Visited a builder of assembly lines today. They need a driverless carrier with a lifting deck that takes machine frames from station to station and holds each at the fitter's working height. They expect to buy 20 a year, in small batches, and the deck length may change from one line to the next. Build cost should stay under 60,000 euros each.

**Load**
- 1,500 kg, on four feet that may land anywhere on the deck. Footprints go up to 2,500 x 1,300 mm.
- With half the load on one side only, the deck may lean by 1 degree at most.

**Heights**
- Lowest deck height 280 mm or less, highest at least 800 mm.
- A full loaded lift takes no more than 30 s.

**Hall**
- Dry, indoors, on concrete that rises and dips by up to 10 mm over a vehicle's length. Dropped screws and swarf are normal.
- No more than 4.3 m long and 1.7 m wide over everything. It must turn round inside a 6 m circle. It never has to travel sideways.
- At least 0.9 m/s with the full load.
- The hall crane lifts 1.5 t, and must be able to pick up the empty vehicle.

**Power**
- An 8-hour shift, with top-ups at stations. The charging docks are already there. They supply 48 V through two contacts, 40 mm apart and 68 mm above the floor.

**People**
- Fitters stand beside it all day, with feet close to the deck's edge. Nobody may be able to reach into the lift. ISO 3691-4 and EN 1570-1 apply.
- If it dies in an aisle, the deck must come down and the vehicle must roll away without power.
- Their mechanics want to work safely under the raised, empty deck.

They have no preference about how it is made or who supplies the parts.

# The design

## What the load and the hall ask

- One foot carries 1,500 x 9.81 / 4 = 3.7 kN, possibly at a corner.
- The deck weighs about 3 kN, so the lift raises 18 kN.
- With an estimated empty mass of 1,300 kg, the wheels carry 2,800 x 9.81 = 27.5 kN.
- At 2% rolling resistance, driving takes 0.55 kN. Turning on the spot is harder, because loaded castors must swivel: about 1.3 kNm, an estimate.

## Getting 650 mm of lift out of a 250 mm vehicle

| Lift | At the brief's limits | Verdict |
|---|---|---|
| Four columns | 520 mm of stroke from under 280 mm needs at least three extending stages in each | Too many guides |
| Two-stage scissor | Two 100 mm arms and an 80 mm deck frame already stack to 280 mm | No room for floor clearance |
| One-stage scissor | Long arms fit under a long deck | Chosen |

The arms measure 2,200 mm between end axes. From 2.1 to 19.4 degrees they lift 2,200 x (sin 19.4 - sin 2.1) = 650 mm. The deck runs from 250 to 900 mm and lowers flush with two fixed end decks, which hold battery, pump and controls.

A nearly flat scissor is hard to start. The cylinder pins are therefore offset from the arms, which gives the push a lever of 181 mm about the centre pins. Total push is 18 kN x 2,200 / (2 x 181) = 109 kN. The scissor's own weight brings it to 57 kN a cylinder, or 113 bar on an 80 mm bore. At the top it falls to about 25 kN.

Two electric screws could push as hard, but they would have to be kept in step. One pump loads both cylinders equally. It delivers 5.2 l/min, so the rods move at 8.6 mm/s and the 188 mm of travel takes 22 s. Burst valves sit in the ports, and two lowering valves in series have hand overrides.

## Arms, pins and a deck that takes a foot anywhere

The arms are 100 x 50 x 6 tube. Tapered plates double them around the centre; stress at the plates' ends is an estimated 85 MPa. The 50 mm centre pins run in two bushes each, spread along a 110 mm housing. On the outer arms the thrust reaches the centre bosses through 12 mm cheeks and not through the 6 mm tube walls.

Rollers run in channels that also hold them down. The axle ends slide along acetal strips, which guide the frames sideways.

The deck is 2,860 x 1,500 mm, of 5 mm tread plate on two 80 x 80 beams. Fourteen flat outriggers, only 15 mm thick, carry its sides, because the folded bellows must fit beneath them. A 3.7 kN foot at a corner gives an estimated 165 MPa.

## Keeping the drive wheels on an uneven floor

| Running gear | Judgement |
|---|---|
| Steered drive units | Add steering motors and bearings for sideways travel that nobody needs; the cost aim speaks against them |
| Two fixed drives, four castors | The castors bridge a dip, and the drives lose grip |
| Two drives on sprung rockers, four castors | Chosen |

Each rocker lets its wheel move 15 mm up and down. Its spring presses the wheel down with 4.2 kN, 3.1 kN at full droop. The castors carry (27.5 - 8.4) / 4 = 4.8 kN each on average, against a rating of 10 kN. That isn't the worst case: on two diagonal castors alone each would carry 9.6 kN, and an off-centre load adds to that.

A 3.2 Nm motor through 40:1 at 90% gives 115 Nm. On a 100 mm wheel radius that is 1.15 kN. With the wheels' middles 1,278 mm apart, the pair turns the vehicle with 1.15 x 1.278 = 1.47 kNm, against the 1.3 needed. At 4,000 rpm the vehicle does 1.05 m/s.

## Hands, feet and people in the way

A bellows closes the lift on all sides, but only a magnet strip holds its hem down, and a hand can lift it. A loose frame hangs 20 mm below the deck's rim; anything it meets lifts it, opens a safety switch and shuts both lowering valves. Fully lowered, it clears the floor by 182 mm, and a foot needs 120. When a dead deck is lowered by hand, this frame cannot stop it. Both valves' overrides therefore have to be held open, and spring shut when let go; overrides that latch would let the deck sink on by itself.

Laser scanners look out at the front corners, the tail and behind the front boxes. The body still shades a pocket beside each front box and behind each wheel housing, so an ultrasonic sensor watches each.

Two struts on one shaft hold the empty deck for service. A socket turns them from outside, with the bellows still closed.

## Making twenty a year

Special tooling hardly pays for 20 vehicles with changing deck lengths; the tyre's mould is an exception. Plates are laser-cut and sections sawn, so a new length is a new program, a new saw stop and a bellows ordered to suit.

| Pieces | Material | Process |
|---|---|---|
| Chassis plates, lugs, rockers | S355 | Laser-cut, drilled or bored, mostly welded |
| Scissor arms, cross tubes, deck beams | S355 tube | Sawn, welded |
| Deck plate, lids | S235, 5 mm | Punched with the tread |
| Fascia, wheel covers, hoods | S235, 3 mm | Laser-cut, folded or rolled |
| Pivot pins | 42CrMo4, quenched and tempered | Turned, ground |
| Rollers | C45 | Turned, hardened, ground |
| Guide strips | Acetal | Laser-cut |
| Trip bars | Aluminium 6063-T6 | Sawn, mitred |
| Tyres | TPU | Moulded on the wheel rings |
| Control bezel | PETG | Printed |

Welding moves bores. Each arm is therefore bored after its bosses are welded on. The cross tubes then go in with mandrels through the seats. Lugs are bored 0.2 mm over size, welded on mandrels, and shimmed.

Motors, hub gearboxes, castors, cylinders, power pack, battery and safety devices are bought.

## Cables and hoses that follow the motion

The power trunk runs along one side beam and the signal trunk along the other. Motor cables lie in ducts outside the beams and bend freely beside the rocker's pivot.

The cylinders tip as the deck sinks, so each hose swings in a free 400 mm bow. The deck's switch cable climbs an inner arm.

## Assembly and service

The chassis is welded, painted and fitted with castors, rockers and drives. The scissor is joined on the bench, run into its tracks and pinned, followed by cylinders, power pack and controls. The deck is fitted out upside down, turned over, craned on and pinned. Each end deck lifts off for service once its countersunk screws are out.

Under the end decks, four bosses take M20 eye bolts for the hall crane. Two of them may have to carry everything: at 45 degrees M16 would hold 2 x 0.5 = 1.0 t, and M20 holds 2 x 0.86 = 1.7 t. The bosses are 45 mm wide, so that the bolts' collars seat, and 50 mm high, so that their rings clear the front lid rail.

## Check against the brief

| Target | Verdict |
|---|---|
| 1,500 kg, feet anywhere | To be tested; 165 MPa estimated |
| 2,500 x 1,300 footprint | Met: 2,860 x 1,500 |
| Lean of 1 degree | To be tested; 0.8 estimated |
| 280 mm or less, 800 or more | Met: 250 mm; at least 873 where the top switch acts |
| Lift in 30 s | Met: 22 s at rated flow |
| Holding the working height | To be tested for sinking under load; a check valve and two closed lowering valves hold it |
| 4.3 x 1.7 m | Met: 3,904 x 1,533 mm |
| 6 m turning circle | Met: 5.0 m |
| 0.9 m/s | Met: 1.05 m/s |
| Floor within 10 mm | To be tested; 15 mm of wheel travel and 16 mm under the covers, but four castors on a stiff frame share the load unevenly; their worst load has to be worked out first, and above 10 kN they must be bigger |
| Dropped screws and swarf | To be tested; wipers sweep ahead of the drive wheels, but the castors have none and may need them |
| 1.5 t crane | To be weighed; 1.3 t estimated, which the thick plates may exceed. Two of the four M20 lifting points under the lids hold 1.7 t |
| 8-hour shift | To be tested; 4.8 kWh allows 600 W on average over 8 hours without a top-up |
| 48 V docks | Met: contacts 40 mm apart, 68 mm up |
| No reach into the lift; both standards | Missed, because the hem can be lifted; bellows and trip frame fitted; to be tested |
| Dead vehicle | Met, but the hand valves lie under the screwed rear lid; the gears disconnect from outside |
| Work under the deck | Met for the empty deck only: two struts, each good for 6.1 kN before it buckles, carry 3 kN of deck and part of the scissor |
| 20 a year, changing lengths | Met by cut and sawn parts, up to 396 mm longer; stresses and lean have to be worked out for each length |
| 60,000 euros | Not costed; served by passive castors, one pump and little special tooling |

Trade-offs I accept:
- The drive axle lies 590 mm behind the deck's middle, which widens the turning circle.
- The top switch acts anywhere from 10 to 27 mm of lift before the cylinders end their stroke.
- The scissor frames may need pressing straight after welding.

Still open: with the 110% test load the pump needs an estimated 135 bar, and the relief valve is tight only to 145. The pressure has to be measured before release; past 145 the valve must be set higher and the frames recalculated.

## To be done next

The bellows' hem has to be fastened so that no hand can lift it. The model below doesn't have this yet, and it holds up the release. If the cloth rises from the hem's inner edge, the hem lies outside it and can take screws. Two things have to be worked out:

1. How a key reaches the screws. The lowest crest still hangs over the hem, and beside the wheels the housing plates stand 30 mm above the beams.
2. How the bellows folds above them. Without the magnet strip it leaves 7 mm under the lowered deck for clamp strips and screw heads.

design.py (build123d, millimetres) builds the pieces and their assembly, and ends with product, the parts list, where each made piece names the folder of its shop programs. Its other words: bodies: what moves as one, the first standing still; joins: how the copies of a body hold; joints: a tree, each at 0 in the pose drawn; stops: copies that meet at the end of a range; loops: pins that close a linkage; couples: gears, screws, belts and cables; followers: pushed along until they touch; rolls: how it runs on the floor; springs: their two ends; cables: drawn only; order: each copy with the way it comes from, and how far; show: about six seconds of the product at work; along: threaded on before the wire is fixed; slings: cloth or cord fast to two bodies; carries: the load of its use; yearly: how many are made in a year; spec: the ratings, loads, sizes and flows of such a product; drives: what moves each axis; tools: tool points with their payload; unit: two parts of one bought reducer or screw. Part 1 of 5:

FILE: design.py
"""Lifting transport platform AGV: two sprung hub drives, four castors, and a hydraulic scissor lift inside a bellows.
x runs across (+x is the vehicle's left), y from the fascia to the tail, z up. The deck is drawn at full height."""
import math

from build123d import *


SIDES = (1, -1)  # left, right
ENDS = (-1, 1)  # front, rear
CLEAR = {4: 4.5, 5: 5.5, 6: 6.6, 8: 9, 10: 11, 16: 17.5}  # ISO 273 medium clearance holes
PITCH = {3: 0.5, 4: 0.7, 5: 0.8, 6: 1, 8: 1.25, 10: 1.5, 12: 1.75, 16: 2}
PLATE, FLOOR_T, THIN_PLATE, LUG_T, SHEET, THIN_SHEET = 8, 6, 5, 12, 3, 2
LEAD_IN = 1
EDGE_BREAK = 0.3  # ground at 45 degrees on the cut edges that a hand meets, and not drawn

# Decks
HALF_WIDTH, DECK_Y, DECK_T = 750, 1430, 5
END_TOP, LIFT = 250, 650
DECK_TOP = END_TOP + LIFT
DECK_UNDER, LID_UNDER = DECK_TOP - DECK_T, END_TOP - DECK_T
RIM_H, RIM_T = 48, 4
PLATE_W, PLATE_L = HALF_WIDTH - RIM_T, 2 * (DECK_Y - RIM_T)  # the deck is two butt-welded halves, which the turret press can take
TEAR = (24, 5, 1.2)  # length and width of a tear's top, and its height
TREAD_COLUMNS = 14  # on each half
TREAD_PITCH = PLATE_W / TREAD_COLUMNS
DECK_BEAM, DECK_BEAM_X, DECK_BEAM_Y = (80, 80, 4), 432, 1335  # width, height, wall
DECK_CROSS, DECK_RIB = (50, 80, 4), (40, 40, 3)
RIB_Y = (-800, -490, -180, 130, 600, 860)
DECK_INSIDE, DECK_OUTSIDE = (DECK_BEAM_X + k * DECK_BEAM[0] / 2 for k in (-1, 1))
# Flat outriggers carry the deck's sides over the folded bellows: 3.7 kN on one foot at an edge or a corner gives 165 MPa at most.
DECK_OUTRIGGER, DECK_OUTRIGGER_X = (50, 20, 15), 695  # width at root and tip, thickness; where it ends
DECK_OUTRIGGER_Y = (-1310, -790, -400, 0, 400, 790, 1310)
EYE_PAD = 30  # takes the draw wire's eye
# Four DIN 580 M16 eye bolts, in place of the flush plugs, turn the deck over, crane it in, or raise a dead lift with both lowering valves held open.
LIFTING_BLOCK, LIFTING_BLOCK_Y, DECK_PLUG = (2 * DECK_INSIDE - PLATE_W, 50, 20), 720, (16, 25)  # on the middle of each half, against its beam
DECK_WIRE_Y, DECK_WIRE_Z, DECK_WIRE_HOLE = -860, DECK_UNDER - 7.5, 8  # where the trip cables leave the bellows

# Trip frame. It hangs loose on six studs, and a push of 50 N lifts it 20 behind the rim. Its strikers force a switch open within 4.
# At mid-side a loaded rim sags 6 and the bar bows 3, which leaves 7; the valves shut within 50 ms, or 2.6 of descent.
TRIP_BAR, TRIP_TRAVEL, TRIP_INSET, TRIP_PLAY = (8, 40), 20, 8, 2  # thickness, height
TRIP_X, TRIP_Y, TRIP_Z = HALF_WIDTH - TRIP_INSET, DECK_Y - TRIP_INSET, DECK_TOP - RIM_H - TRIP_TRAVEL + TRIP_BAR[1] / 2
TRIP_IN_X, TRIP_IN_Y, TRIP_ROWS = TRIP_X - TRIP_BAR[0], TRIP_Y - TRIP_BAR[0], (-11, 8)  # its inner faces; the screws' heights from its middle
CORNER_LEG, CORNER_HOLE, NOTCH = 30, 18, (26, 6, 13)  # the rim's notches over the screws: foot, radius, height of the centre
HANGER_Y, HANGER_W, HANGER_REACH, STUD_REACH = (-1193, 0, 1193), 32, 30, 18
HANGER_PAD, HANGER_STUD, WASHER = (24, 30, 8), (6, 40), (18, 6.4, 1.6)  # ISO 4026 set screw, ISO 7093 washer
HANGER_TOP = DECK_UNDER - HANGER_PAD[2] - TRIP_TRAVEL
STRIKER_Y, STRIKER_HOLES = 1276, 68
STRIKER_L, STRIKER_REACH = STRIKER_HOLES + 14, 16
SWITCH, SWITCH_NOSE, SWITCH_PAD = (16, 70, 30), 10, (30, 24, 8)  # compact position switch with a rotary head
SWITCH_X, SWITCH_Y, SWITCH_Z = 709, 1281, DECK_UNDER - SWITCH_PAD[2] - SWITCH[0] / 2  # where its shaft comes out
SWITCH_HOLES, SWITCH_HOLE_Y, SWITCH_GLANDS, GLAND_L = 20, 31, (12, 50), 12
LEVER_L, LEVER_DROP, LEVER_SWING, LEVER_ROLLER = 26, 30, (-15, 50), (10, 6, 20)  # the roller: diameter, from and to along the shaft
STRIKER_TOP = SWITCH_Z - LEVER_L * math.sin(math.radians(LEVER_DROP)) - LEVER_ROLLER[0] / 2

# Side beams and cross members
BEAM_X, BEAM_Z0, BEAM_Z1, BULKHEAD_Y = 585, 18, 198, 1450
WEB_X = BEAM_X - PLATE
FLANGE_W, FLANGE_Y, TRIP_NOTCH_Z, TRIP_NOTCH_R = 100, 1405, 172, 12
WEB_END_Z, WEB_END_LAND = 190, 8  # a web's end rises past the castor bridge on the bulkhead's other face
FLANGE_X, BED_Z, CEILING_Z = WEB_X - FLANGE_W, BEAM_Z0 + PLATE, BEAM_Z1 - PLATE
CROSS, CROSS_FACE_Y = (60, 100, 5), (-1215, 1175)
CROSS_Y = [y + e * CROSS[0] / 2 for y, e in zip(CROSS_FACE_Y, ENDS)]
CROSS_TOP = BED_Z + CROSS[1]
SILL, TIE, TIE_Y, OUTRIGGER_Y = (60, 40, 3), (60, 12), (-490, 120), -1080
TIE_TOP = BEAM_Z0 + TIE[1]
DUCT_DEPTH, DUCT_Z = 40, (32, 98, 178)  # foot, seam and top of the two ducts
DUCT_X = BEAM_X + (DUCT_DEPTH - THIN_SHEET) / 2
DUCT_FLANGE, DUCT_SCREW_X, DUCT_SCREW_Z = 22, 637, (94, 167)
DUCT_WINDOW_Y = 990
OVAL_WAY, ROUND_WAY, LINING = (70, 40), 36, 2  # cable ways in the plates, and their grommets' wall; an M23 plug, 28 across, passes both
DUCT_LANES = [(a + b) / 2 for a, b in zip(DUCT_Z, DUCT_Z[1:])]
PAD_D, PAD_H, PAD_FRONT, SHELF_T = 56, 39, (618, -1380), 15
PAD_INNER_X = 410  # four more pads on the cross members carry the lowered deck by its beams
STRIKE_T = LID_UNDER - BEAM_Z1 - PAD_H
LANE_X, TRUNK_D, TRIP_CABLE_D = 462, 12, 7  # the trunk cables along the beams
CLIP_REACH, HOSE_CLIP_REACH, CLIP_BAND, CLIP_FOOT = 13.5, 21, 2.3, 1.8  # rubber-lined P-clips

# Bellows. A flat stay in each outer crest makes it fold inward. 25 plies and 12 stays stack to 24.5, and have 30 under the lowered outriggers;
# the corners, where the cloth lies double, stack to 37 and have 45.
BELLOWS_X, BELLOWS_Y, FOLD_PITCH, FOLD_DEPTH, FOLDS, CLOTH = 578, 1400, 54.5, 28, 12, 0.5
STAY = (20, 1)  # frames of rigid PVC strip, lying flat
HEM_INSET, HEM_W, MAGNET_T = 7, 25, 1.5  # a magnet strip holds the hem on the beams and sills, and is lifted once the deck stands on its struts
TOP_BAR, TOP_BAR_INSET = (20, DECK_OUTRIGGER[2]), 55
TOP_HEM_Z = DECK_UNDER - TOP_BAR[1]  # it breathes between the outriggers
TOP_X, TOP_Y = BELLOWS_X - TOP_BAR_INSET, BELLOWS_Y - TOP_BAR_INSET
TOP_SCREW_X = (-400, -150, 150, 400)
STRIP_W, STRIP_OVER = 14, 40  # clamp strips, and how far they run past the last screw

# End boxes and their hoods
BOX_X, BOX_Z0, SLOT_Z = 743, 25, 95
BOX_IN, BAY_Y = BOX_X - PLATE, BULKHEAD_Y + PLATE
HOOD_Y, NOSE_Y, TAIL_Y, HOOD_RIM = 1442, -1795, 2060, 50
FASCIA_R, FASCIA_SIDE_Y, FASCIA_BEVEL = 50, -1670, 31
FRONT_WALL_Y, FRONT_CHEEK_Y, FRONT_SLOT_Y = -1708, -1740, -1660
REAR_WALL_Y, REAR_SLOT_Y = 2050, 1730
FRONT_BAY_X, REAR_BAY_X, BOX_FLOOR_Y = 322, 412, 1690
BRIDGE_Z, BRIDGE_T, FRONT_BRIDGE_Y, REAR_BRIDGE_Y = 175, 10, -1680, 1940
BRIDGE_TOP = BRIDGE_Z + BRIDGE_T
LIFTING_BOSS, LIFTING_AT = (45, 20, 50), ((685, -1520), (690, 1800))  # each takes a DIN 580 M20 eye bolt, whose collar is 40 wide and whose ring clears the lid rail
GUARD_Z, GUARD_Y, GUARD_LEG, GUARD_HOLES = 34, -1786, (650, -1620), ((722, -1748), (697, -1748))
FRONT_FLOOR, REAR_FLOOR = GUARD_Z + PLATE, BOX_Z0 + FLOOR_T
RAIL, LID_SCREW_X = (30, 10), (-690, -230, 230, 690)
RAIL_Y = (FRONT_CHEEK_Y + RAIL[0] / 2, -BAY_Y - RAIL[0] / 2, BAY_Y + RAIL[0] / 2, REAR_WALL_Y - PLATE - RAIL[0] / 2)
COUNTERSINK_M5 = 11.2  # ISO 10642
BEZEL, BEZEL_WINDOW, BEZEL_AT, BEZEL_SCREWS = (212, 114, 15), (172, 74), (-448, 161), (184, 92)
SPOT_X, KEY_X, SOCKET_X, DEVICE_Z = -488, -427, -388, 170
BUTTON_THREAD, SOCKET_THREAD, BUTTON_HOLE, SOCKET_HOLE = 22, 16, 22.3, 16.2  # IEC 60947-5-1 button; M12 panel socket
TOE_PLATE, TOE_PLATE_X, TOE_PLATE_OUT = (250, 52, 6), (566, BEZEL_AT[0]), 37
BLOCK, BLOCK_AT, BLOCK_HOLES = (20, 90, 78), (-1608, 73), ((-1613, 80), (-1599, 40))  # thickness, height, length
SKID_TOP, SKID_FRONT, SKID_REAR = 103, (1770, 1865), (1905, REAR_WALL_Y)
STITCH, STITCH_Z = 3, ((30, 78), (108, 156))  # the welds that stand proud at the rear box's front corners
STOP_AT, STOP_WINDOW, STOP_GUARD = (2004, 135), (60, 56), (96, 88)
STOP_SINK = 12  # the head stands 11 proud of its guard, and 6 when it is latched
STOP_SCREWS = ((2043, 166), (2043, 104))
STOP_GUARD_Z, STOP_GUARD_T = 138, 10
CABLE_Z, FRONT_WAY_X, HOSE_WAY_X, SIGNAL_WAY_X = 142, 260, 162, 372  # where hoses and cables pass the bulkheads

# Drives. 3.2 Nm x 40 x 0.9 gives 115 Nm at each wheel, three times that at peak, and 4000 rpm give 1.05 m/s.
# Turning on the spot with 1500 kg, the castors ask 1.2 kNm as they swivel; the drives give 1.5 rated, and 3.2 before the tyres slip.
WHEEL_Y, WHEEL_D, WHEEL_W, WHEEL_X = 590, 200, 70, 604
HUB_FLANGE, HUB_GAP = (174, 14), 5  # the turning flange keeps this gap at full bump; the rocker's play and twist take 1.2 of it
WHEEL_Z, TYRE_DRAFT = WHEEL_D / 2, 1
RING_D, HUB_D, WHEEL_PCD, WHEEL_SCREWS, WHEEL_CBORE = 184, 140, 158, 8, (11, 9)
HOUSING_X, HOUSING_HALF, HOUSING_TOP, HOUSING_FLAT = 698, 120, 228, 91
HOUSING_Z = (16, 190)  # the cover ends above the wheel's 15 of bump
HOUSING_PLATE, HOUSING_FRONT, HOUSING_SCREW_Y, HOUSING_SCREW_Z = 4, 446, 456, (62, 104, 127, 164)
COVER_FLANGE, COVER_SCREW_X, COVER_SCREW_Z = 30, 679, (55, 171)
COVER_PLAY = 0.4  # at each cheek, so that the painted cover slides over them
CHEEK_HALF = HOUSING_HALF - SHEET - COVER_PLAY
HUB_RING = (60, 50, 36)  # collar, body, opening
WIPER_AT, WIPER_ANGLE, WIPER_L, WIPER_Z, WIPER_PITCH = (590, 380), 28, 126, (0, 20, 42), 48
WIPER_SCREW_Z, BLADE_T, BLADE_RISE = 27, 4, 1  # the blade is set on the floor; its slots are open at the top, and let it down by 8 as it wears
ROCKER_X, ROCKER_T, ROCKER_ARM, ROCKER_TRAVEL, ROCKER_R, ROCKER_EYE = 537, 20, 250, 15, 64, 46
ROCKER_PIVOT_Y, ROCKER_LUG_W = WHEEL_Y + ROCKER_ARM, 90
ROCKER_SWING = math.degrees(math.asin(ROCKER_TRAVEL / ROCKER_ARM))
MOTOR_SQUARE, MOTOR_SPIGOT, MOTOR_PCD, MOTOR_SHAFT, MOTOR_FLANGE_T = 80, 70, 90, 19, 8  # 80 mm servo flange
MOTOR_STEPS = (105, 140, 162)  # from the flange to the ends of stator, brake and encoder
GEAR_RATIO, GEAR_NECK, GEAR_PCD, SPINDLE_D, HUB_BORE = 40, 120, 100, 60, 95
HUB_BEARING_Z, HUB_BEARING_W = (42, 76), 23  # two 32012 taper roller bearings
# Each spring presses its wheel down with 4.2 kN: 3.1 at full droop, 5.3 at full bump. The empty vehicle keeps its rear castors down over a hump of 12.
SPRING_AT, SPRING_OD, SPRING_WIRE, SPRING_COILS, SPRING_FREE, SPRING_L = (525, WHEEL_Y - 118), 98, 10.5, 5.5, 199, 120
SEAT_D, SEAT_T, SEAT_SPIGOT = 92, 8, (76, 10)
SEAT_Z = CEILING_Z - 2 * SEAT_T - SPRING_L
# A draw rod stands in the lower seat, and its nut lies in the cup that is the upper one. The nut draws the spring in from its free length on the bench,
# and an extra-long socket backs it off through the top flange once the rocker is pinned. Run down 5 at full droop, it takes the spring's force off the rocker again.
CUP, CUP_FLOOR, CUP_HOLE, CUP_SCREWS = (42, 30, 90), 6, 14, 58  # outside, bore, depth over all
DRAW_ROD, DRAW_ROD_Z, DRAW_SLACK = (10, 140), SEAT_Z - 2, 25  # the spring grows by 22 at full droop
NOSE_REACH, NOSE_DEPTH = 30, (22, 10)  # the rocker's nose: past the spring's axis; at its root and tip
BUFFER_D, BUFFER, BUFFER_AT = 30, 20, (ROCKER_X + ROCKER_T / 2, WHEEL_Y + ROCKER_ARM / 2)
CASTOR_D, CASTOR_TRAIL, CASTOR_PLATE, CASTOR_HOLES = 125, 75, (110, 135, 10), (80, 105)
CASTOR_TREAD, CASTOR_CROWN = (13, 53), 2  # each wheel's faces from the middle
CASTOR_AT, CASTOR_SWEEP = ((490, -1608), (573, 1845)), 148

# Scissor, all. With 1500 kg each cylinder pushes with 57 kN when it is flat, and 25 kN at the top: 113 bar, and 125 at the pump with friction and line loss.
# The centre bushes then bear 34 MPa and the doublers' ends 85; half the load on one half of the deck rolls it by 0.8 degrees.
ARM, ARM_HALF, ARM_OVER, ARM_MITRE, ARM_HOLE = (100, 50, 6), 1100, 50, 20, 60
DOUBLER, DOUBLER_TIP, DOUBLER_T = (1200, 40), (120, 12), (6, 10)  # tapered plates above and below each arm; thickness on the inner and the outer arms
INNER_X, OUTER_X, PIVOT_Y, PIVOT_Z, PIVOT_DROP = 268, 345, 1080, 75, 94
TOP_Z = DECK_TOP - PIVOT_DROP
ANGLE = math.degrees(math.asin((TOP_Z - PIVOT_Z) / (2 * ARM_HALF)))
FLAT_ANGLE = math.degrees(math.asin((TOP_Z - LIFT - PIVOT_Z) / (2 * ARM_HALF)))
CENTRE_Y, CENTRE_Z = PIVOT_Y - ARM_HALF * math.cos(math.radians(ANGLE)), (PIVOT_Z + TOP_Z) / 2
ROLLER_Y = 2 * CENTRE_Y - PIVOT_Y
PIN_D, RAM_PIN_D, CENTRE_PIN_D, PIN_PLAY, PIN_TAIL = 40, 35, 50, 0.04, 12  # f7 in the bushes
LUG_PLAY = 0.2  # lugs are bored over size, and welded on a mandrel
PULLER = (10, 20)  # a thread in the pivot pins
BUSH_OD, BUSH_L, BUSH_FLANGE, BUSH_WALL, BUSH_PRESS = 44, 26, 53, 2, 0.06  # ISO 3547 flanged bush, tight in H7
BOSS_D, BOSS_L, LUG_R = 59.8, 60, 38
FORK_SHIM, END_PLAY = 2.5, 0.25  # shims of 0 to 5 take up what the weldments stray
FORK = BOSS_L / 2 + BUSH_WALL + FORK_SHIM + 2 * END_PLAY  # half the gap between two lugs
COLLAR_D, CENTRE_D, CENTRE_HOLE, CENTRE_HOUSING_L = 96, 69.8, 70, 110
CENTRE_BUSH, CENTRE_WASHER, CENTRE_SHIM_D = (55, 40), (68, 2), 62  # ISO 3547 plain bush; thrust washer; DIN 988
CENTRE_BOSS_L, CENTRE_FACE_X = OUTER_X + ARM[1] / 2 - INNER_X - FORK, INNER_X + BOSS_L / 2
KEEPER, KEEPER_AT, KEEPER_HOLES, PIN_FLAT, PIN_SLOT = (64, 25, 6), 27, 42, 14.2, 6.3
CENTRE_KEEPER = 7  # so much further from the axis lie the slot and keeper of the thicker centre pin
PIVOT_PIN_L, CENTRE_PIN_L = 2 * (FORK + LUG_T) - 0.5, LUG_T + OUTER_X + ARM[1] / 2 - CENTRE_FACE_X + CENTRE_HOUSING_L
ROLLER_D, ROLLER_W, STUB_L = 78, 28, 69
CLIP_GROOVE, CLIP_SLOT, CLIP_T, SHIM = 37.5, 1.85, 1.75, (50, 1)  # DIN 471 40 x 1.75, DIN 988
CLIP_Z = BOSS_L / 2 + BUSH_WALL + ROLLER_W + 0.3 + SHIM[1]
# The stub axles' ends run along acetal strips, which guide the rolling ends sideways: 5 kN gives 4.4 MPa. Shims of 0 to 3 set the play.
GUIDE, GUIDE_SHIM, GUIDE_PLAY, GUIDE_HOLES = (220, 74, 4), 1.5, 0.5, (190, 56)
TRACK, TRACK_L = (100, 55, 10), 315
TRACK_BACK = STUB_L + GUIDE_PLAY + GUIDE[2] + GUIDE_SHIM + TRACK[2]
TRACK_Y = CROSS_FACE_Y[0] + TRACK_L / 2
# The top limit switch looks down on a roller's rim, 2.5 away whatever the side play, and sees it 10 to 27 of lift before the cylinders end their stroke.
LIMIT_X, LIMIT_Y, LIMIT_D, LIMIT_SINK, LIMIT_H = OUTER_X + BOSS_L / 2 + BUSH_WALL + ROLLER_W / 2, ROLLER_Y + 4, 12, 0.5, 24
THRUST_TUBE, INNER_TIE, OUTER_TIE = (100, 70, 8), (120, 80, 4), (120, 60, 4)
LOW_TUBE_AT, INNER_TIE_AT, OUTER_TIE_AT, RAM_HEAD_UP, HIGH_TUBE_UP = (1000, -10), (-700, -5), (-985, -15), 72, 77  # along and above the arms
CHEEK_KNEE, CHEEK_HEEL, CHEEK_NOSE, CHEEK_LAP = 100, 110, 20, 35  # before and behind the high thrust tube; behind the centre pin; off the arm's middle
ARM_CLIP_AT, ARM_CLIP_UP = (-550, 150, 700), 42
RAM_X, RAM_BORE, RAM_ROD, RAM_TUBE, RAM_CLOSED, RAM_STROKE = 180, 80, 45, 95, 510, 200
RAM_EYE, RAM_NECK, RAM_PORT, RAM_PORT_X = (70, 40), 39, 21, 79  # G 1/2 port
# Each hose leaves its elbow inward, and swings in a free bow of 400 over the low thrust tube to a clip on the rear cross member. It bends on R90 or more at any height.
HOSE_D, HOSE_SWIVEL, HOSE_CLIP_X, HOSE_BOW = 14, 60, 120, (40, 1000, 42)  # the bow's crown: across, along and above the inner arms
RAM_LUG_T, RAM_LUG_R, RAM_LUG_REACH, RAM_FORK = 15, 33, 50, 22
RAM_PIN_L = 2 * (RAM_FORK + RAM_LUG_T)
RAM_REACH = THRUST_TUBE[0] / 2 + RAM_LUG_REACH
RAM_FOOT = (LOW_TUBE_AT[0] - RAM_REACH, LOW_TUBE_AT[1])
FOOT_FROM_OUTER = Vector(*RAM_FOOT).rotate(Axis.Z, -2 * ANGLE)
RAM_HEAD = (FOOT_FROM_OUTER.X - math.sqrt((RAM_CLOSED + RAM_STROKE) ** 2 - (RAM_HEAD_UP - FOOT_FROM_OUTER.Y) ** 2), RAM_HEAD_UP)  # the end of the stroke is the top stop
HIGH_TUBE_AT = (RAM_HEAD[0] - RAM_REACH, HIGH_TUBE_UP)
# Two struts on one shaft hold the empty deck for service. A 30 socket on a 250 extension turns its hexagon, on the right beam, with 18 Nm
# from outside the deck's edge and with the bellows shut. They lie on the front tie, or stand past upright with their heels on the rear tie.
STRUT, STRUT_X, STRUT_Y, STRUT_Z, STRUT_FORK = (700, 40), 420, 50, 40, 6.5
STRUT_SWING, STRUT_HEEL, STRUT_LUG_L = 96, (64, 14, 70), 94  # the heel: reach, height at its end, height at the bar
STRUT_SHAFT, STRUT_PLAY, STRUT_WAY, STRUT_PIN, STRUT_PIN_SLANT = 20, (0.25, 0.5), 22, (5, 40), 45  # play in the struts and in the lugs; ISO 8752 pin
STRUT_HEXAGON, STRUT_SHAFT_X = (30, 25), (-613, 440)
STRUT_SOLE = TIE_TOP - STRUT_Z
STRUT_TIP_Y = STRUT_Y - Vector(STRUT[0], STRUT_SOLE + STRUT[1] / 2).rotate(Axis.Z, STRUT_SWING).X
POCKET, POCKET_L = (100, 50, 3), 25  # the deck is let down over its tip wherever the play leaves it; it swings in 20 or more below the pocket

# Bought units in the bays: size, and place of the middle of the foot
BATTERY, BATTERY_AT = (440, 410, 165), (-174, 1669)
PACK_AT, PACK_AXIS, PACK_FEET, PACK_FOOT_T = (300, 1730), 80, (180, 50), 4
FUSE, FUSE_AT = (36, 100, 35), (120, 1800)
CONTACTOR, CONTACTOR_AT = (60, 60, 75), (195, 1850)
BUSBAR, BUSBAR_AT = (56, 200, 40), (115, 1605)
AUXILIARY, AUXILIARY_AT = (70, 50, 40), (478, 1532)  # precharge unit on the left, brake chopper on the right
DRIVER, DRIVER_AT = (110, 140, 40), (DUCT_X, 1695)
COMPUTER, COMPUTER_AT = (190, 130, 60), (-90, -1590)
ENCODER = (60, 50, 70)
CHARGER, CHARGER_AT = (120, 50, 14), (BATTERY_AT[0], 68)
ISOLATOR, ISOLATOR_AT, ISOLATOR_KNOB, ISOLATOR_HOLES, ISOLATOR_STUDS = (68, 68, 42), (150, 70), (45, 12), 50, (10, 22, 36)  # the studs: thread, length, centres
SCANNER, SCANNER_HOLES, SCANNER_AT, REAR_SCANNER_Y = (100, 100, 83, 125), 70, (678, -1725), 1988
FLANK_SCANNER, FLANK_HOLES, FLANK_AT, PLUG_HOLE = (80, 80, 60, 95), (60, 30), (628, CABLE_Z), 20  # behind the front boxes
# The body shades two pockets a side from the scanners: beside the front box, and behind the wheel housing. An ultrasonic sensor looks into each.
GAP_SENSOR, GAP_SNOUT, GAP_HOLES, GAP_Z, FRONT_GAP_Y, REAR_GAP_X = (20, 44, 10), 16, 30, 75, -1544, 655
MONITOR, FRONT_MONITOR_AT, REAR_MONITOR_AT = (50, 70, 40), (-265, -1665), (-480, 1665)
ANTENNA, FRONT_ANTENNA_AT, SIDE_ANTENNA_AT = (45, 15), (40, 78), (-1520, 140)  # under the fascia, and on the right side wall
SCAN_WINDOW, SCANNER_FOOT, SCANNER_FOOT_SPOTS = (800, 114, 168), 140, ((-60, -30), (60, -30))
DIN_RAIL, DIN_AT, DIN_SCREWS = 270, (170, -1600), 250  # IEC 60715 35 mm rail
CONTROLLER, CONVERTER, RADIO = (140, 100, 105), (50, 125, 110), (36, 100, 85)
CONTROLLER_X, CONVERTER_X, RADIO_X = 231, 132, 80
BOARD, BOARD_AT, BOARD_HOLES, STANDOFF = (90, 160, 1.6), (485, 1660), (78, 148), 10
FOOT, FOOT_T, FOOT_SPAN = 14, 3, 330  # a foot's width and thickness, and the most that its screws lie apart
SIDE_TERMINALS = {"precharge": -65, "supply": -54, "trunk": -27, "trip": 3, "contactor": 18, "pack": 35, "scanner": 57}  # along the board's inboard edge
END_TERMINALS = {"stops": -16, "bus": 15}  # along its rear edge
POLES = {"precharge": 2, "contactor": 4, "trip": 6, "pack": 8, "scanner": 10, "stops": 12, "bus": 14, "trunk": 24}  # no two alike, so each plug latches in its own socket only
POLE_PITCH, EDGE_TO_PINS, PEG = 3, 9, (3, 4.32, 2.16)  # Micro-Fit 3.0 sockets; their pegs' holes, ahead of the pins and in from the last
SUPPLY_TO_PIN, SUPPLY_PEG = 13.9, 7.3  # the supply's socket is a Mini-Fit Jr: from the edge to its first pin, and from there to its peg


# ---------------------------------------------------------------- sketch and section helpers

def span(x0, x1, y0, y1, mode=Mode.ADD):
    with Locations(((x0 + x1) / 2, (y0 + y1) / 2)):
        Rectangle(abs(x1 - x0), abs(y1 - y0), mode=mode)


def pierce(d, spots):
    with Locations(*spots):
        Circle(d / 2, mode=Mode.SUBTRACT)


def window(size, spots, radius=6):
    with Locations(*spots):
        RectangleRounded(*size, radius, mode=Mode.SUBTRACT)


def oval_ways(*spots):
    with Locations(*spots):
        SlotOverall(*OVAL_WAY, mode=Mode.SUBTRACT)


def grid(centre, pitch):
    return [(centre[0] + i * pitch[0] / 2, centre[1] + j * pitch[1] / 2) for i in (-1, 1) for j in (-1, 1)]


def circle_of(d, count, start=0):
    return [(d / 2 * math.cos(a), d / 2 * math.sin(a)) for a in (math.radians(start + k * 360 / count) for k in range(count))]


def feet(size, centre=(0, 0), along=0):
    """The screws of a unit that has a foot on two opposite sides (along: 0 for x, 1 for y)."""
    pitch = [size[k] + FOOT if k == along else min(size[k] - 2 * FOOT, FOOT_SPAN) for k in (0, 1)]
    return grid(centre, pitch) if min(pitch) > 25 else grid(centre, [p * (k == along) for k, p in enumerate(pitch)])[::3]


def bore(d, plane, spots, depth, both=False):
    """Holes from a plane down into the piece in hand."""
    for spot in spots:
        with Locations(plane.location * Pos(*spot, 0 if both else -depth / 2)):
            Cylinder(d / 2, depth * (1 + both), mode=Mode.SUBTRACT)


def tube_section(w, h, wall):
    with BuildSketch() as section:
        RectangleRounded(w, h, 1.5 * wall)
        RectangleRounded(w - 2 * wall, h - 2 * wall, 0.5 * wall, mode=Mode.SUBTRACT)
    return section.sketch


def bent_section(corners, thickness, radius):
    """Sheet seen along its bends: one face runs through the corners, and the metal lies to the left."""
    points = [Vector(*c) for c in corners]
    ways = [(b - a).normalized() for a, b in zip(points, points[1:])]
    lefts = [Vector(-w.Y, w.X) for w in ways]
    edges, ends = [], []
    for off in (0, thickness):
        here = start = points[0] + lefts[0] * off
        for corner, a, b, na, nb in zip(points[1:], ways, ways[1:], lefts, lefts[1:]):
            corner += (na + nb) * (off / (1 + na.dot(nb)))
            reach = (radius + thickness * ((a.cross(b).Z > 0) == (off == 0))) * math.tan(math.acos(a.dot(b)) / 2)
            edges += [Edge.make_line(here, corner - a * reach), Edge.make_tangent_arc(corner - a * reach, a, corner + b * reach)]
            here = corner + b * reach
        ends.append((start, points[-1] + lefts[-1] * off))
        edges.append(Edge.make_line(here, ends[-1][1]))
    return Face(Wire(edges + [Edge.make_line(a, b) for a, b in zip(*ends)]))


def tube(section, length, tapped=()):
    """A sawn hollow section along z. tapped: (d, x, z) in its +y wall."""
    outline = tube_section(*section)
    with BuildPart() as piece:
        extrude(outline, amount=length / 2, both=True)
        for d, x, z in tapped:
            bore(d, Plane.ZX.offset(section[1] / 2), [(z, x)], section[2])
    return piece.part


def bar(w, h, length, d=0, stations=()):
    """A sawn bar along z, with holes along y."""
    with BuildPart() as piece:
        Box(w, h, length)
        bore(d, Plane.ZX, [(z, 0) for z in stations], h, both=True)
    return piece.part


def turned(*profile):
    """A solid of revolution about z, from (diameter, z) corners."""
    with BuildPart() as piece:
        with BuildSketch(Plane.XZ):
            Polygon(*[(d / 2, z) for d, z in profile], align=None)
        revolve(axis=Axis.Z)
    return piece.part


def sleeve(outer, inner, z0, z1, edge=LEAD_IN, mouth=LEAD_IN):
    outside = [(outer - 2 * edge, z0), (outer, z0 + edge), (outer, z1 - edge), (outer - 2 * edge, z1)]
    inside = [(inner + 2 * mouth, z1), (inner, z1 - mouth), (inner, z0 + mouth), (inner + 2 * mouth, z0)] if inner else [(0, z1), (0, z0)]
    return turned(*dict.fromkeys(outside + inside))


def lead_in(piece, d):
    """Chamfers the upper mouth of a lug's bore."""
    mouths = piece.edges().filter_by(GeomType.CIRCLE).filter_by(lambda edge: abs(edge.radius - d / 2) < 0.01)
    chamfer(mouths.sort_by(Axis.Z)[-1], LEAD_IN)


KEEPER_SPOTS = [(s * KEEPER_HOLES / 2, KEEPER_AT) for s in SIDES]


# ---------------------------------------------------------------- chassis

HOUSING_SCREWS = [(HOUSING_SCREW_Y, z) for z in HOUSING_SCREW_Z]


def make_side_web():
    land, rise = BULKHEAD_Y - WEB_END_LAND, WEB_END_Z - TRIP_NOTCH_Z
    notch = [(FLANGE_Y, BEAM_Z1), (FLANGE_Y, TRIP_NOTCH_Z), (land - rise, TRIP_NOTCH_Z), (land, WEB_END_Z), (BULKHEAD_Y, WEB_END_Z), (BULKHEAD_Y, BEAM_Z1)]
    with BuildPart() as web:
        with BuildSketch() as outline:
            span(-BULKHEAD_Y, BULKHEAD_Y, BEAM_Z0, BEAM_Z1)
            for e in ENDS:  # the trip frame sinks in here
                Polygon(*[(e * y, z) for y, z in notch], align=None, mode=Mode.SUBTRACT)
            fillet(outline.vertices().group_by(Axis.Y)[1], TRIP_NOTCH_R)
            pierce(2 * ROCKER_R, [(WHEEL_Y, WHEEL_Z + ROCKER_TRAVEL)])
            span(WHEEL_Y - ROCKER_R, WHEEL_Y + ROCKER_R, 0, WHEEL_Z + ROCKER_TRAVEL, Mode.SUBTRACT)
            oval_ways(*[(DUCT_WINDOW_Y, z) for z in DUCT_LANES])
            pierce(6, HOUSING_SCREWS)
        extrude(amount=PLATE)
    return web.part


def make_right_side_web():
    """The strut shaft comes out through it"""
    blank = make_side_web()
    with BuildPart() as web:
        add(blank)
        bore(STRUT_WAY, Plane.XY, [(STRUT_Y, STRUT_Z)], PLATE, both=True)
    return web.part


CUP_SPOTS = [(0, e * CUP_SCREWS / 2) for e in ENDS]


def make_top_flange():
    with BuildPart() as flange:
        with BuildSketch():
            span(FLANGE_X, WEB_X, -FLANGE_Y, FLANGE_Y)
            pierce(CUP[1], [SPRING_AT])
            pierce(CLEAR[8], [(SPRING_AT[0], SPRING_AT[1] + y) for _, y in CUP_SPOTS])
            pierce(8, [BUFFER_AT])
        extrude(amount=PLATE)
    return flange.part


def make_bottom_flange():
    with BuildPart() as flange:
        with BuildSketch():
            span(FLANGE_X, WEB_X, -BULKHEAD_Y, BULKHEAD_Y)
            with Locations((WEB_X, WHEEL_Y - 40)):  # the rocker dips through here
                RectangleRounded(2 * (WEB_X - ROCKER_X + 15), 230, 12, mode=Mode.SUBTRACT)
            pierce(8, [BUFFER_AT])
        extrude(amount=PLATE)
    return flange.part


CLIP_SCREW_X = [s * (LANE_X - CLIP_REACH) for s in SIDES]
HOSE_SCREW_X = [s * (HOSE_CLIP_X - HOSE_CLIP_REACH) for s in SIDES]
OUTRIGGER_L = WEB_X - OUTER_X - TRACK_BACK


def make_cross_member():
    return tube(CROSS, 2 * WEB_X, [(5, 0, x) for x in CLIP_SCREW_X + HOSE_SCREW_X])


def make_front_tie():
    return bar(*TIE, 2 * FLANGE_X, 5, CLIP_SCREW_X + [x for x, _ in feet(ENCODER)])


def make_rear_tie():
    return bar(*TIE, 2 * FLANGE_X, 5, CLIP_SCREW_X)


def make_outrigger():
    return tube(CROSS, OUTRIGGER_L)


def make_sill():
    return tube(SILL, 2 * FLANGE_X)


GUIDE_SPOTS = grid((0, 0), GUIDE_HOLES)


def make_upper_track():
    w, h, wall = TRACK
    with BuildPart() as track:
        with BuildSketch():
            span(-w / 2, w / 2, 0, h)
            span(wall - w / 2, w / 2 - wall, wall, h, Mode.SUBTRACT)
        extrude(amount=TRACK_L / 2, both=True)
        bore(5, Plane.ZX, GUIDE_SPOTS, wall, both=True)
    return track.part


def make_lower_track():
    blank = make_upper_track()
    with BuildPart() as track:
        add(blank)
        bore(LIMIT_D, Plane.YZ.offset(TRACK[2] - TRACK[0] / 2), [(OUTER_X + TRACK_BACK - LIMIT_X, LIMIT_Y - TRACK_Y)], TRACK[2])  # M12 proximity switch
    return track.part


def guide_plate(thickness):
    with BuildPart() as plate:
        with BuildSketch():
            RectangleRounded(*GUIDE[:2], 4)
            pierce(CLEAR[5], GUIDE_SPOTS)
        extrude(amount=thickness)
    return plate.part


def make_guide_strip():
    return guide_plate(GUIDE[2])


def make_guide_shim():
    return guide_plate(GUIDE_SHIM)


def fork_lug(hole, radius, reach, thickness):
    with BuildPart() as lug:
        with BuildSketch():
            Circle(radius)
            span(-radius, radius, 0, reach)
            pierce(hole, [(0, 0)])
            pierce(8, KEEPER_SPOTS)
        extrude(amount=thickness)
        lead_in(lug, hole)
    return lug.part


def make_base_lug():
    return fork_lug(PIN_D + LUG_PLAY, LUG_R, CROSS_FACE_Y[1] - PIVOT_Y, LUG_T)


def make_rocker_lug():
    with BuildPart() as lug:
        with BuildSketch():
            span(-ROCKER_LUG_W / 2, ROCKER_LUG_W / 2, BED_Z - WHEEL_Z, CEILING_Z - WHEEL_Z)
            pierce(PIN_D + LUG_PLAY, [(0, 0)])
            pierce(8, KEEPER_SPOTS)
        extrude(amount=LUG_T)
        lead_in(lug, PIN_D + LUG_PLAY)
    return lug.part


DUCT_Y = WHEEL_Y + HOUSING_HALF + 4


def duct(height):
    section = bent_section([(0, -height / 2), (DUCT_DEPTH, -height / 2), (DUCT_DEPTH, height / 2), (0, height / 2)], THIN_SHEET, THIN_SHEET)
    with BuildPart() as piece:
        with BuildSketch():
            add(section)
        extrude(amount=(BULKHEAD_Y - DUCT_Y) / 2, both=True)
    return piece.part


def make_signal_duct():
    return duct(DUCT_Z[1] - DUCT_Z[0] - 1)


def make_power_duct():
    return duct(DUCT_Z[2] - DUCT_Z[1] - 1)


DUCT_SCREWS = [(DUCT_SCREW_X, z) for z in DUCT_SCREW_Z]


def make_duct_flange():
    """It closes the joint between the ducts and the rear bulkhead."""
    edge = BEAM_X + DUCT_DEPTH + 1
    with BuildPart() as flange:
        with BuildSketch():
            span(edge, edge + DUCT_FLANGE, DUCT_Z[0], DUCT_Z[2])
            pierce(CLEAR[6], DUCT_SCREWS)
        extrude(amount=SHEET)
    return flange.part


def make_pad_shelf():
    with BuildPart() as shelf:
        with BuildSketch() as outline:
            span(BEAM_X - PAD_FRONT[0], PAD_D / 2 + 3, -PAD_D / 2, PAD_D / 2)
            fillet(outline.vertices().group_by(Axis.X)[-1], 10)
        extrude(amount=SHELF_T)
    return shelf.part


def make_rest_pad():
    return sleeve(PAD_D, 0, 0, PAD_H)


STRUT_PIN_WAY = Vector(0, 1).rotate(Axis.Z, STRUT_PIN_SLANT)


def make_strut():
    """As it lies; x runs from the shaft to its tip."""
    (length, width), (reach, low, high) = STRUT, STRUT_HEEL
    standing = [(0, STRUT_SOLE), (0, high), (-STRUT_SOLE - width, high), (-reach, STRUT_SOLE + low), (-reach, STRUT_SOLE)]
    with BuildPart() as strut:
        with BuildSketch():
            Circle(width / 2)
            span(0, length, STRUT_SOLE, STRUT_SOLE + width)
            Polygon(*[Vector(corner).rotate(Axis.Z, -STRUT_SWING) for corner in standing], align=None)  # it stands on this heel
            pierce(STRUT_SHAFT + STRUT_PLAY[0], [(0, 0)])
        extrude(amount=LUG_T)
        bore(STRUT_PIN[0], Plane((0, 0, LUG_T / 2), z_dir=STRUT_PIN_WAY), [(0, 0)], width / 2 + 1, both=True)
    return strut.part


def make_strut_lug():
    """It stands on the rear tie and reaches forward to the shaft."""
    radius, edge = STRUT[1] / 2, TIE_Y[1] - TIE[0] / 2 - STRUT_Y
    with BuildPart() as lug:
        with BuildSketch():
            Circle(radius)
            Polygon((0, -radius), (edge, -radius), (edge, STRUT_SOLE), (STRUT_LUG_L, STRUT_SOLE), (STRUT_LUG_L, 0), (edge + radius, radius), (0, radius), align=None)
            pierce(STRUT_SHAFT + STRUT_PLAY[1], [(0, 0)])
        extrude(amount=PLATE)
    return lug.part


def make_strut_shaft():
    """Its z runs from the vehicle's middle to the right."""
    blank = sleeve(STRUT_SHAFT, 0, -STRUT_SHAFT_X[1], -STRUT_SHAFT_X[0])
    with BuildPart() as shaft:
        add(blank)
        for s in SIDES:
            bore(STRUT_PIN[0], Plane((0, 0, s * STRUT_X), z_dir=STRUT_PIN_WAY), [(0, 0)], STRUT_SHAFT, both=True)
    return shaft.part


def make_strut_hexagon():
    flats, length = STRUT_HEXAGON
    with BuildPart() as head:
        with BuildSketch():
            RegularPolygon(flats / 2, 6, major_radius=False)
            pierce(STRUT_SHAFT + STRUT_PLAY[0], [(0, 0)])
        extrude(amount=length / 2, both=True)
    return head.part


# ---------------------------------------------------------------- end boxes

FRONT_WAYS, REAR_WAYS = [(s * FRONT_WAY_X, CABLE_Z) for s in SIDES], [(HOSE_WAY_X, CABLE_Z), (SIGNAL_WAY_X, CABLE_Z)]
ROUND_WAYS = [(s * DUCT_X, z) for s in SIDES for z in DUCT_LANES] + [(BUSBAR_AT[0] - BUSBAR[0] / 4, CABLE_Z)]


def bulkhead(ovals, *holes):
    with BuildPart() as wall:
        with BuildSketch():
            span(-BOX_IN, BOX_IN, BOX_Z0, LID_UNDER)
            oval_ways(*ovals)
            for d, spots in holes:
                pierce(d, spots)
        extrude(amount=PLATE)
    return wall.part


def both_sides(spots):
    return [(s * x, y) for s in SIDES for x, y in spots]


FLANK_SCREWS = both_sides(grid(FLANK_AT, FLANK_HOLES))


def make_front_bulkhead():
    return bulkhead(FRONT_WAYS, (CLEAR[5], FLANK_SCREWS), (PLUG_HOLE, both_sides([FLANK_AT])))


def make_rear_bulkhead():
    return bulkhead(REAR_WAYS, (ROUND_WAY, ROUND_WAYS), (6, both_sides(DUCT_SCREWS)))


GAP_SPOTS = [(0, e * GAP_HOLES / 2) for e in ENDS]


def make_front_side_wall():
    with BuildPart() as wall:
        with BuildSketch():
            span(FRONT_CHEEK_Y, -BULKHEAD_Y, BOX_Z0, LID_UNDER)
            span(FRONT_CHEEK_Y, FRONT_SLOT_Y, BOX_Z0, SLOT_Z + 5, Mode.SUBTRACT)
            pierce(6, BLOCK_HOLES)
            pierce(GAP_SNOUT + 0.5, [(FRONT_GAP_Y, GAP_Z)])  # behind the corner block
            pierce(4, [(FRONT_GAP_Y, GAP_Z + z) for _, z in GAP_SPOTS])
        extrude(amount=PLATE)
    return wall.part


def make_right_front_wall():
    """The right side wall of the front box carries an antenna."""
    blank = make_front_side_wall()
    with BuildPart() as wall:
        add(blank)
        bore(SOCKET_HOLE, Plane.XY, [SIDE_ANTENNA_AT], PLATE, both=True)
    return wall.part


def make_rear_side_wall():
    with BuildPart() as wall:
        with BuildSketch():
            span(BULKHEAD_Y, REAR_WALL_Y, BOX_Z0, LID_UNDER)
            for low, high in STITCH_Z:  # the beads are drawn on the plate
                span(BULKHEAD_Y - STITCH, BULKHEAD_Y, low, high)
            span(REAR_SLOT_Y, REAR_WALL_Y, BOX_Z0, SLOT_Z, Mode.SUBTRACT)
            window(STOP_WINDOW, [STOP_AT], 10)
            pierce(5, STOP_SCREWS)
        extrude(amount=PLATE)
    return wall.part


def flat(x0, x1, y0, y1, thickness):
    with BuildPart() as plate:
        with BuildSketch():
            span(x0, x1, y0, y1)
        extrude(amount=thickness)
    return plate.part


def make_front_inner_wall():
    return flat(FRONT_WALL_Y - THIN_PLATE, -BAY_Y, FRONT_FLOOR, BRIDGE_Z, PLATE)


def make_rear_inner_wall():
    return flat(BAY_Y, REAR_WALL_Y - PLATE, BOX_Z0, BRIDGE_Z, PLATE)


def make_box_floor():
    return flat(REAR_BAY_X + PLATE, BOX_IN, BAY_Y, BOX_FLOOR_Y, PLATE)


def make_front_wall():
    with BuildPart() as wall:
        with BuildSketch():
            span(-FRONT_BAY_X, FRONT_BAY_X, FRONT_FLOOR, LID_UNDER - RAIL[1])
            pierce(SOCKET_HOLE, [FRONT_ANTENNA_AT])
        extrude(amount=THIN_PLATE)
    return wall.part

CHARGER_SCREWS = [(CHARGER_AT[0] + k * (CHARGER[0] / 2 - 10), CHARGER_AT[1]) for k in (-1, 1)]
ISOLATOR_SPOTS = grid((0, 0), (ISOLATOR_HOLES, ISOLATOR_HOLES))


def make_rear_wall():
    with BuildPart() as wall:
        with BuildSketch():
            span(-BOX_IN, BOX_IN, SKID_TOP, LID_UNDER)
            span(-REAR_BAY_X - PLATE, REAR_BAY_X + PLATE, BOX_Z0, SKID_TOP)
            window((SCAN_WINDOW[0], SCAN_WINDOW[2] - SCAN_WINDOW[1]), [(0, sum(SCAN_WINDOW[1:]) / 2)])
            pierce(BUTTON_HOLE, [CHARGER_AT])
            pierce(ISOLATOR_KNOB[0] + 1, [ISOLATOR_AT])
            pierce(CLEAR[5], grid(ISOLATOR_AT, (ISOLATOR_HOLES, ISOLATOR_HOLES)))
            pierce(5, CHARGER_SCREWS)
        extrude(amount=PLATE)
    return wall.part


DIN_SPOTS = [(DIN_AT[0] + k * DIN_SCREWS / 2, DIN_AT[1]) for k in (-1, 1)]


def make_guard_plate():
    """The floor of the control bay, drawn out into the guard under the scanners."""
    back = FRONT_WALL_Y - THIN_PLATE - 1
    half = [(BOX_IN, GUARD_Y), (BOX_IN, GUARD_LEG[1]), GUARD_LEG, (GUARD_LEG[0], back + 32), (GUARD_LEG[0] - 32, back), (FRONT_BAY_X + 2 * PLATE, back), (FRONT_BAY_X + 2 * PLATE, -BAY_Y)]
    with BuildPart() as guard:
        with BuildSketch() as outline:
            Polygon(*half, *[(-x, y) for x, y in reversed(half)], align=None)
            fillet(outline.vertices().group_by(Axis.Y)[0], FASCIA_R)
            pierce(2 * CASTOR_SWEEP, both_sides(CASTOR_AT[:1]))
            pierce(8, both_sides(GUARD_HOLES))
            pierce(5, feet(COMPUTER, COMPUTER_AT) + feet(MONITOR[1::-1], FRONT_MONITOR_AT) + DIN_SPOTS)
        extrude(amount=PLATE)
    return guard.part


FLOOR_M6 = feet(BATTERY, BATTERY_AT) + grid(PACK_AT, PACK_FEET)
FLOOR_M5 = feet(FUSE, FUSE_AT, 1) + feet(CONTACTOR, CONTACTOR_AT, 1)[::3] + feet(BUSBAR, BUSBAR_AT, 1)[::3]
REAR_SCANNER_SCREWS = [(x, REAR_SCANNER_Y + y) for x, y in SCANNER_FOOT_SPOTS]


def make_rear_floor():
    with BuildPart() as floor:
        with BuildSketch():
            span(-REAR_BAY_X, REAR_BAY_X, BAY_Y, REAR_WALL_Y - PLATE)
            pierce(6, FLOOR_M6)
            pierce(5, FLOOR_M5 + REAR_SCANNER_SCREWS)
            pierce(12, grid((0, REAR_SCANNER_Y), (SCANNER_HOLES, SCANNER_HOLES)))  # room for the heads under the scanner's foot
        extrude(amount=FLOOR_T)
    return floor.part


def make_scanner_foot():
    """The rear scanner comes out upward on it."""
    with BuildPart() as foot:
        with BuildSketch():
            RectangleRounded(SCANNER_FOOT, SCANNER[1], 5)
            pierce(CLEAR[5], grid((0, 0), (SCANNER_HOLES, SCANNER_HOLES)) + list(SCANNER_FOOT_SPOTS))
        extrude(amount=THIN_PLATE)
    return foot.part


SCANNER_WIRE_Y = SCANNER_AT[1] + 100


def make_front_bridge():
    nose, side = SCANNER_AT[1] - SCANNER[1] / 2, SCANNER_AT[0] - SCANNER[0] / 2
    with BuildPart() as bridge:
        with BuildSketch():
            Polygon((FRONT_BAY_X, -BAY_Y), (FRONT_BAY_X, FRONT_BRIDGE_Y), (side - 40, FRONT_BRIDGE_Y), (side, FRONT_CHEEK_Y), (side, nose), (BOX_IN - 12, nose), (BOX_IN, FRONT_CHEEK_Y), (BOX_IN, -BAY_Y), align=None)
            pierce(CLEAR[10], grid(CASTOR_AT[0], CASTOR_HOLES))
            pierce(CLEAR[5], grid(SCANNER_AT, (SCANNER_HOLES, SCANNER_HOLES)))
            oval_ways((SCANNER_AT[0], SCANNER_WIRE_Y))
        extrude(amount=BRIDGE_T)
    return bridge.part


DROP_Y = BAY_Y + 63
BOARD_SPOTS = grid((0, 0), BOARD_HOLES) + [(-27, -4), (BOARD_HOLES[0] / 2, -4)]
STANDOFF_SPOTS = [(BOARD_AT[0] + x, BOARD_AT[1] + y) for x, y in BOARD_SPOTS]


def make_rear_bridge():
    with BuildPart() as bridge:
        with BuildSketch():
            span(REAR_BAY_X, BOX_IN, BAY_Y, REAR_BRIDGE_Y)
            pierce(CLEAR[10], grid(CASTOR_AT[1], CASTOR_HOLES))
            pierce(5, feet(DRIVER, DRIVER_AT) + feet(AUXILIARY, AUXILIARY_AT, 1) + [(-x, y) for x, y in feet(MONITOR, REAR_MONITOR_AT, 1)])
            pierce(3, STANDOFF_SPOTS)
            oval_ways((DRIVER_AT[0], DROP_Y))
        extrude(amount=BRIDGE_T)
    return bridge.part


def make_lifting_boss():
    d, tapped, high = LIFTING_BOSS
    return sleeve(d, tapped, 0, high, mouth=0)


def make_lid_rail():
    return bar(*RAIL, 2 * BOX_IN, 5, LID_SCREW_X)


def skid(y0, y1, foot, ramp):
    with BuildPart() as piece:
        with BuildSketch():
            Polygon((y0, SKID_TOP), (y0, foot + ramp[1]), (y0 + ramp[0], foot), (y1, foot), (y1, SKID_TOP), align=None)
        extrude(amount=PLATE)
    return piece.part


def make_front_skid():
    return skid(*SKID_FRONT, BOX_Z0 + 8, (30, 15))


def make_rear_skid():
    return skid(*SKID_REAR, BOX_Z0, (85, 38))


def make_stop_bracket():
    half = STOP_WINDOW[1] / 2 + 4
    section = bent_section([(-half, STOP_SINK), (-half, 0), (half, 0), (half, STOP_SINK)], THIN_SHEET, THIN_SHEET)
    with BuildPart() as bracket:
        with BuildSketch(Plane.XZ):
            add(section)
        extrude(amount=STOP_WINDOW[0] / 2, both=True)
        bore(BUTTON_HOLE, Plane.XY, [(0, 0)], THIN_SHEET, both=True)
    return bracket.part


def make_stop_guard():
    with BuildPart() as guard:
        with BuildSketch():
            with Locations((REAR_WALL_Y - STOP_GUARD[0] / 2 + 2, STOP_GUARD_Z)):
                RectangleRounded(*STOP_GUARD, 5)
            window(STOP_WINDOW, [STOP_AT], 10)
            pierce(CLEAR[5], STOP_SCREWS)
        extrude(amount=STOP_GUARD_T)
    return guard.part


def corner_block(s):
    """Its length runs along z, the bevel to the front; the right one lies the other way up."""
    thick, high, long = BLOCK
    with BuildPart() as block:
        with BuildSketch(Plane.XZ):
            Polygon((-thick / 2, -long / 2 - thick / 2), (thick / 2, -long / 2 + thick / 2), (thick / 2, long / 2), (-thick / 2, long / 2), align=None)
        extrude(amount=high / 2, both=True)
        bore(CLEAR[6], Plane.YZ, [(s * (BLOCK_AT[1] - z), y - BLOCK_AT[0]) for y, z in BLOCK_HOLES], thick, both=True)
    return block.part


def make_corner_block():
    return corner_block(1)


def make_right_corner_block():
    return corner_block(-1)


# ---------------------------------------------------------------- hoods of the end decks

def tears(length, width, screws):
    """The tread pattern on a plate about the origin: x, y and angle, slanted left and right in turn. Screws keep their room."""
    columns, rows = (int(size / TREAD_PITCH + 0.1) for size in (length, width))
    pattern = [((i - (columns - 1) / 2) * TREAD_PITCH, (j - (rows - 1) / 2) * TREAD_PITCH, (45, 135)[(i + j) % 2]) for j in range(rows) for i in range(columns)]
    return [tear for tear in pattern if all(math.dist(tear[:2], screw) > TEAR[0] for screw in screws)]


def tread_plate(length, width, radius, screws, plugs=()):
    """Floor plate: each tear is embossed, with flanks of 45 degrees. radius rounds the two corners at -y."""
    long, wide, high = TEAR
    with BuildPart() as tear:
        Wedge(long + 2 * high, high, wide + 2 * high, high, high, long + high, wide + high, rotation=(90, 0, 0), align=(Align.CENTER, Align.MIN, Align.CENTER))
    with BuildPart() as blank:
        with BuildSketch() as outline:
            Rectangle(length, width)
            if radius:
                fillet(outline.vertices().group_by(Axis.Y)[0], radius)
            if plugs:
                pierce(CLEAR[DECK_PLUG[0]], plugs)
        extrude(amount=DECK_T)
        if screws:
            with Locations(*[(x, y, DECK_T) for x, y in screws]):
                CounterSinkHole(CLEAR[5] / 2, COUNTERSINK_M5 / 2, DECK_T, 90)
    (foot, *flanks), (under, *faces, top) = tear.faces().sort_by(Axis.Z), blank.faces().sort_by(Axis.Z)
    for face, z in ((under, 0), (top, DECK_T)):
        spots = [Pos(x, y, z) * Rot(0, 0, angle) for x, y, angle in tears(length, width, screws)]
        faces += [Face(face.outer_wire(), face.inner_wires() + [spot * foot.outer_wire() for spot in spots])] + [spot * flank for spot in spots for flank in flanks]
    return Solid(Shell(faces))


LID_Y = ((NOSE_Y + SHEET, -HOOD_Y - SHEET), (HOOD_Y + SHEET, TAIL_Y - SHEET))
LID_SCREWS = [(x, y) for y in RAIL_Y for x in LID_SCREW_X]
FRONT_LID, REAR_LID = ((2 * (HALF_WIDTH - SHEET), y1 - y0, radius, [(x, y - (y0 + y1) / 2) for x, y in LID_SCREWS if y0 < y < y1]) for (y0, y1), radius in zip(LID_Y, (FASCIA_R - SHEET, 0)))


def make_front_lid():
    return tread_plate(*FRONT_LID)


def make_rear_lid():
    return tread_plate(*REAR_LID)


def make_fascia():
    section = bent_section([(-HALF_WIDTH, -HOOD_Y), (-HALF_WIDTH, NOSE_Y), (HALF_WIDTH, NOSE_Y), (HALF_WIDTH, -HOOD_Y)], SHEET, FASCIA_R - SHEET)
    rim = END_TOP - HOOD_RIM
    with BuildPart() as fascia:
        with BuildSketch(Plane.XY.offset(SLOT_Z)):
            add(section)
        extrude(amount=END_TOP - SLOT_Z)
        with BuildSketch(Plane.YZ):  # along the sides only the rim runs on
            Polygon((FASCIA_SIDE_Y, 0), (0, 0), (0, rim), (FASCIA_SIDE_Y + FASCIA_BEVEL, rim), (FASCIA_SIDE_Y, rim - FASCIA_BEVEL), align=None)
        extrude(amount=HALF_WIDTH + 1, both=True, mode=Mode.SUBTRACT)
        face = Plane.XZ.offset(-NOSE_Y)
        bore(BUTTON_HOLE, face, [(SPOT_X, DEVICE_Z), (KEY_X, DEVICE_Z)], SHEET)
        bore(SOCKET_HOLE, face, [(SOCKET_X, DEVICE_Z)], SHEET)
        bore(4, face, grid(BEZEL_AT, BEZEL_SCREWS), SHEET)
    return fascia.part


def make_cross_rim():
    return flat(SHEET - HALF_WIDTH, HALF_WIDTH - SHEET, END_TOP - HOOD_RIM, END_TOP, SHEET)


def make_side_rim():
    return flat(HOOD_Y, TAIL_Y, END_TOP - HOOD_RIM, END_TOP, SHEET)


def make_toe_plate():
    length, width, thickness = TOE_PLATE
    with BuildPart() as plate:
        with BuildSketch() as outline:
            span(-length / 2, length / 2, 0, width)
            fillet(outline.vertices().group_by(Axis.Y)[0], 12)
            pierce(CLEAR[10], both_sides([(length / 2 - 15, 14)]))
        extrude(amount=thickness)
    return plate.part


def make_bezel():
    width, height, depth = BEZEL
    with BuildPart() as bezel:
        with BuildSketch():
            RectangleRounded(width, height, 14)
        extrude(amount=depth)
        chamfer(bezel.edges().group_by(Axis.Z)[-1], 3)
        with BuildSketch():  # the lugs on its rim
            with Locations(*[(x, height / 2) for x in (-55, 0, 55)]):
                RectangleRounded(26, 5, 1.5)
            with Locations(*[(s * width / 2, -14) for s in SIDES]):
                RectangleRounded(8, 44, 2)
        extrude(amount=depth / 2)
        with BuildSketch():
            RectangleRounded(*BEZEL_WINDOW, 3)
        extrude(amount=depth, mode=Mode.SUBTRACT)
        bore(2.8, Plane.XY, grid((0, 0), BEZEL_SCREWS), depth - 3, both=True)
    return bezel.part


# ---------------------------------------------------------------- wheel housings and drives

CHEEK_END = HOUSING_X - 2 * SHEET - 1


def make_wheel_cheek():
    with BuildPart() as cheek:
        with BuildSketch():
            span(BEAM_X, CHEEK_END, BEAM_Z0, HOUSING_Z[1])
            pierce(8, [(COVER_SCREW_X, z) for z in COVER_SCREW_Z])
        extrude(amount=PLATE)
    return cheek.part


def make_rear_wheel_cheek():
    """It carries a gap sensor"""
    blank = make_wheel_cheek()
    with BuildPart() as cheek:
        add(blank)
        bore(4, Plane.XY, [(REAR_GAP_X, GAP_Z + z) for _, z in GAP_SPOTS], PLATE, both=True)
    return cheek.part


def make_wheel_cover():
    """Its outer face lies on z = 0, about the wheel's axis; the flanges stand up."""
    low, high, top = HOUSING_Z[0] - WHEEL_Z, HOUSING_Z[1] - WHEEL_Z, HOUSING_TOP - WHEEL_Z
    section = bent_section([(-HOUSING_HALF, COVER_FLANGE), (-HOUSING_HALF, 0), (HOUSING_HALF, 0), (HOUSING_HALF, COVER_FLANGE)], SHEET, SHEET)
    edge = HOUSING_HALF - 2 * SHEET - 1
    with BuildPart() as cover:
        with BuildSketch(Plane.XZ.offset(-high)):
            add(section)
        extrude(amount=high - low)
        with BuildSketch():
            Polygon((-edge, high), (edge, high), (edge, high + 10), (HOUSING_FLAT, top), (-HOUSING_FLAT, top), (-edge, high + 10), align=None)
        extrude(amount=SHEET)
        bore(HUB_RING[1] + 0.3, Plane.XY, [(0, 0)], SHEET, both=True)
        bore(CLEAR[8], Plane.YZ, [(z - WHEEL_Z, HOUSING_X - COVER_SCREW_X) for z in COVER_SCREW_Z], HOUSING_HALF, both=True)
    return cover.part
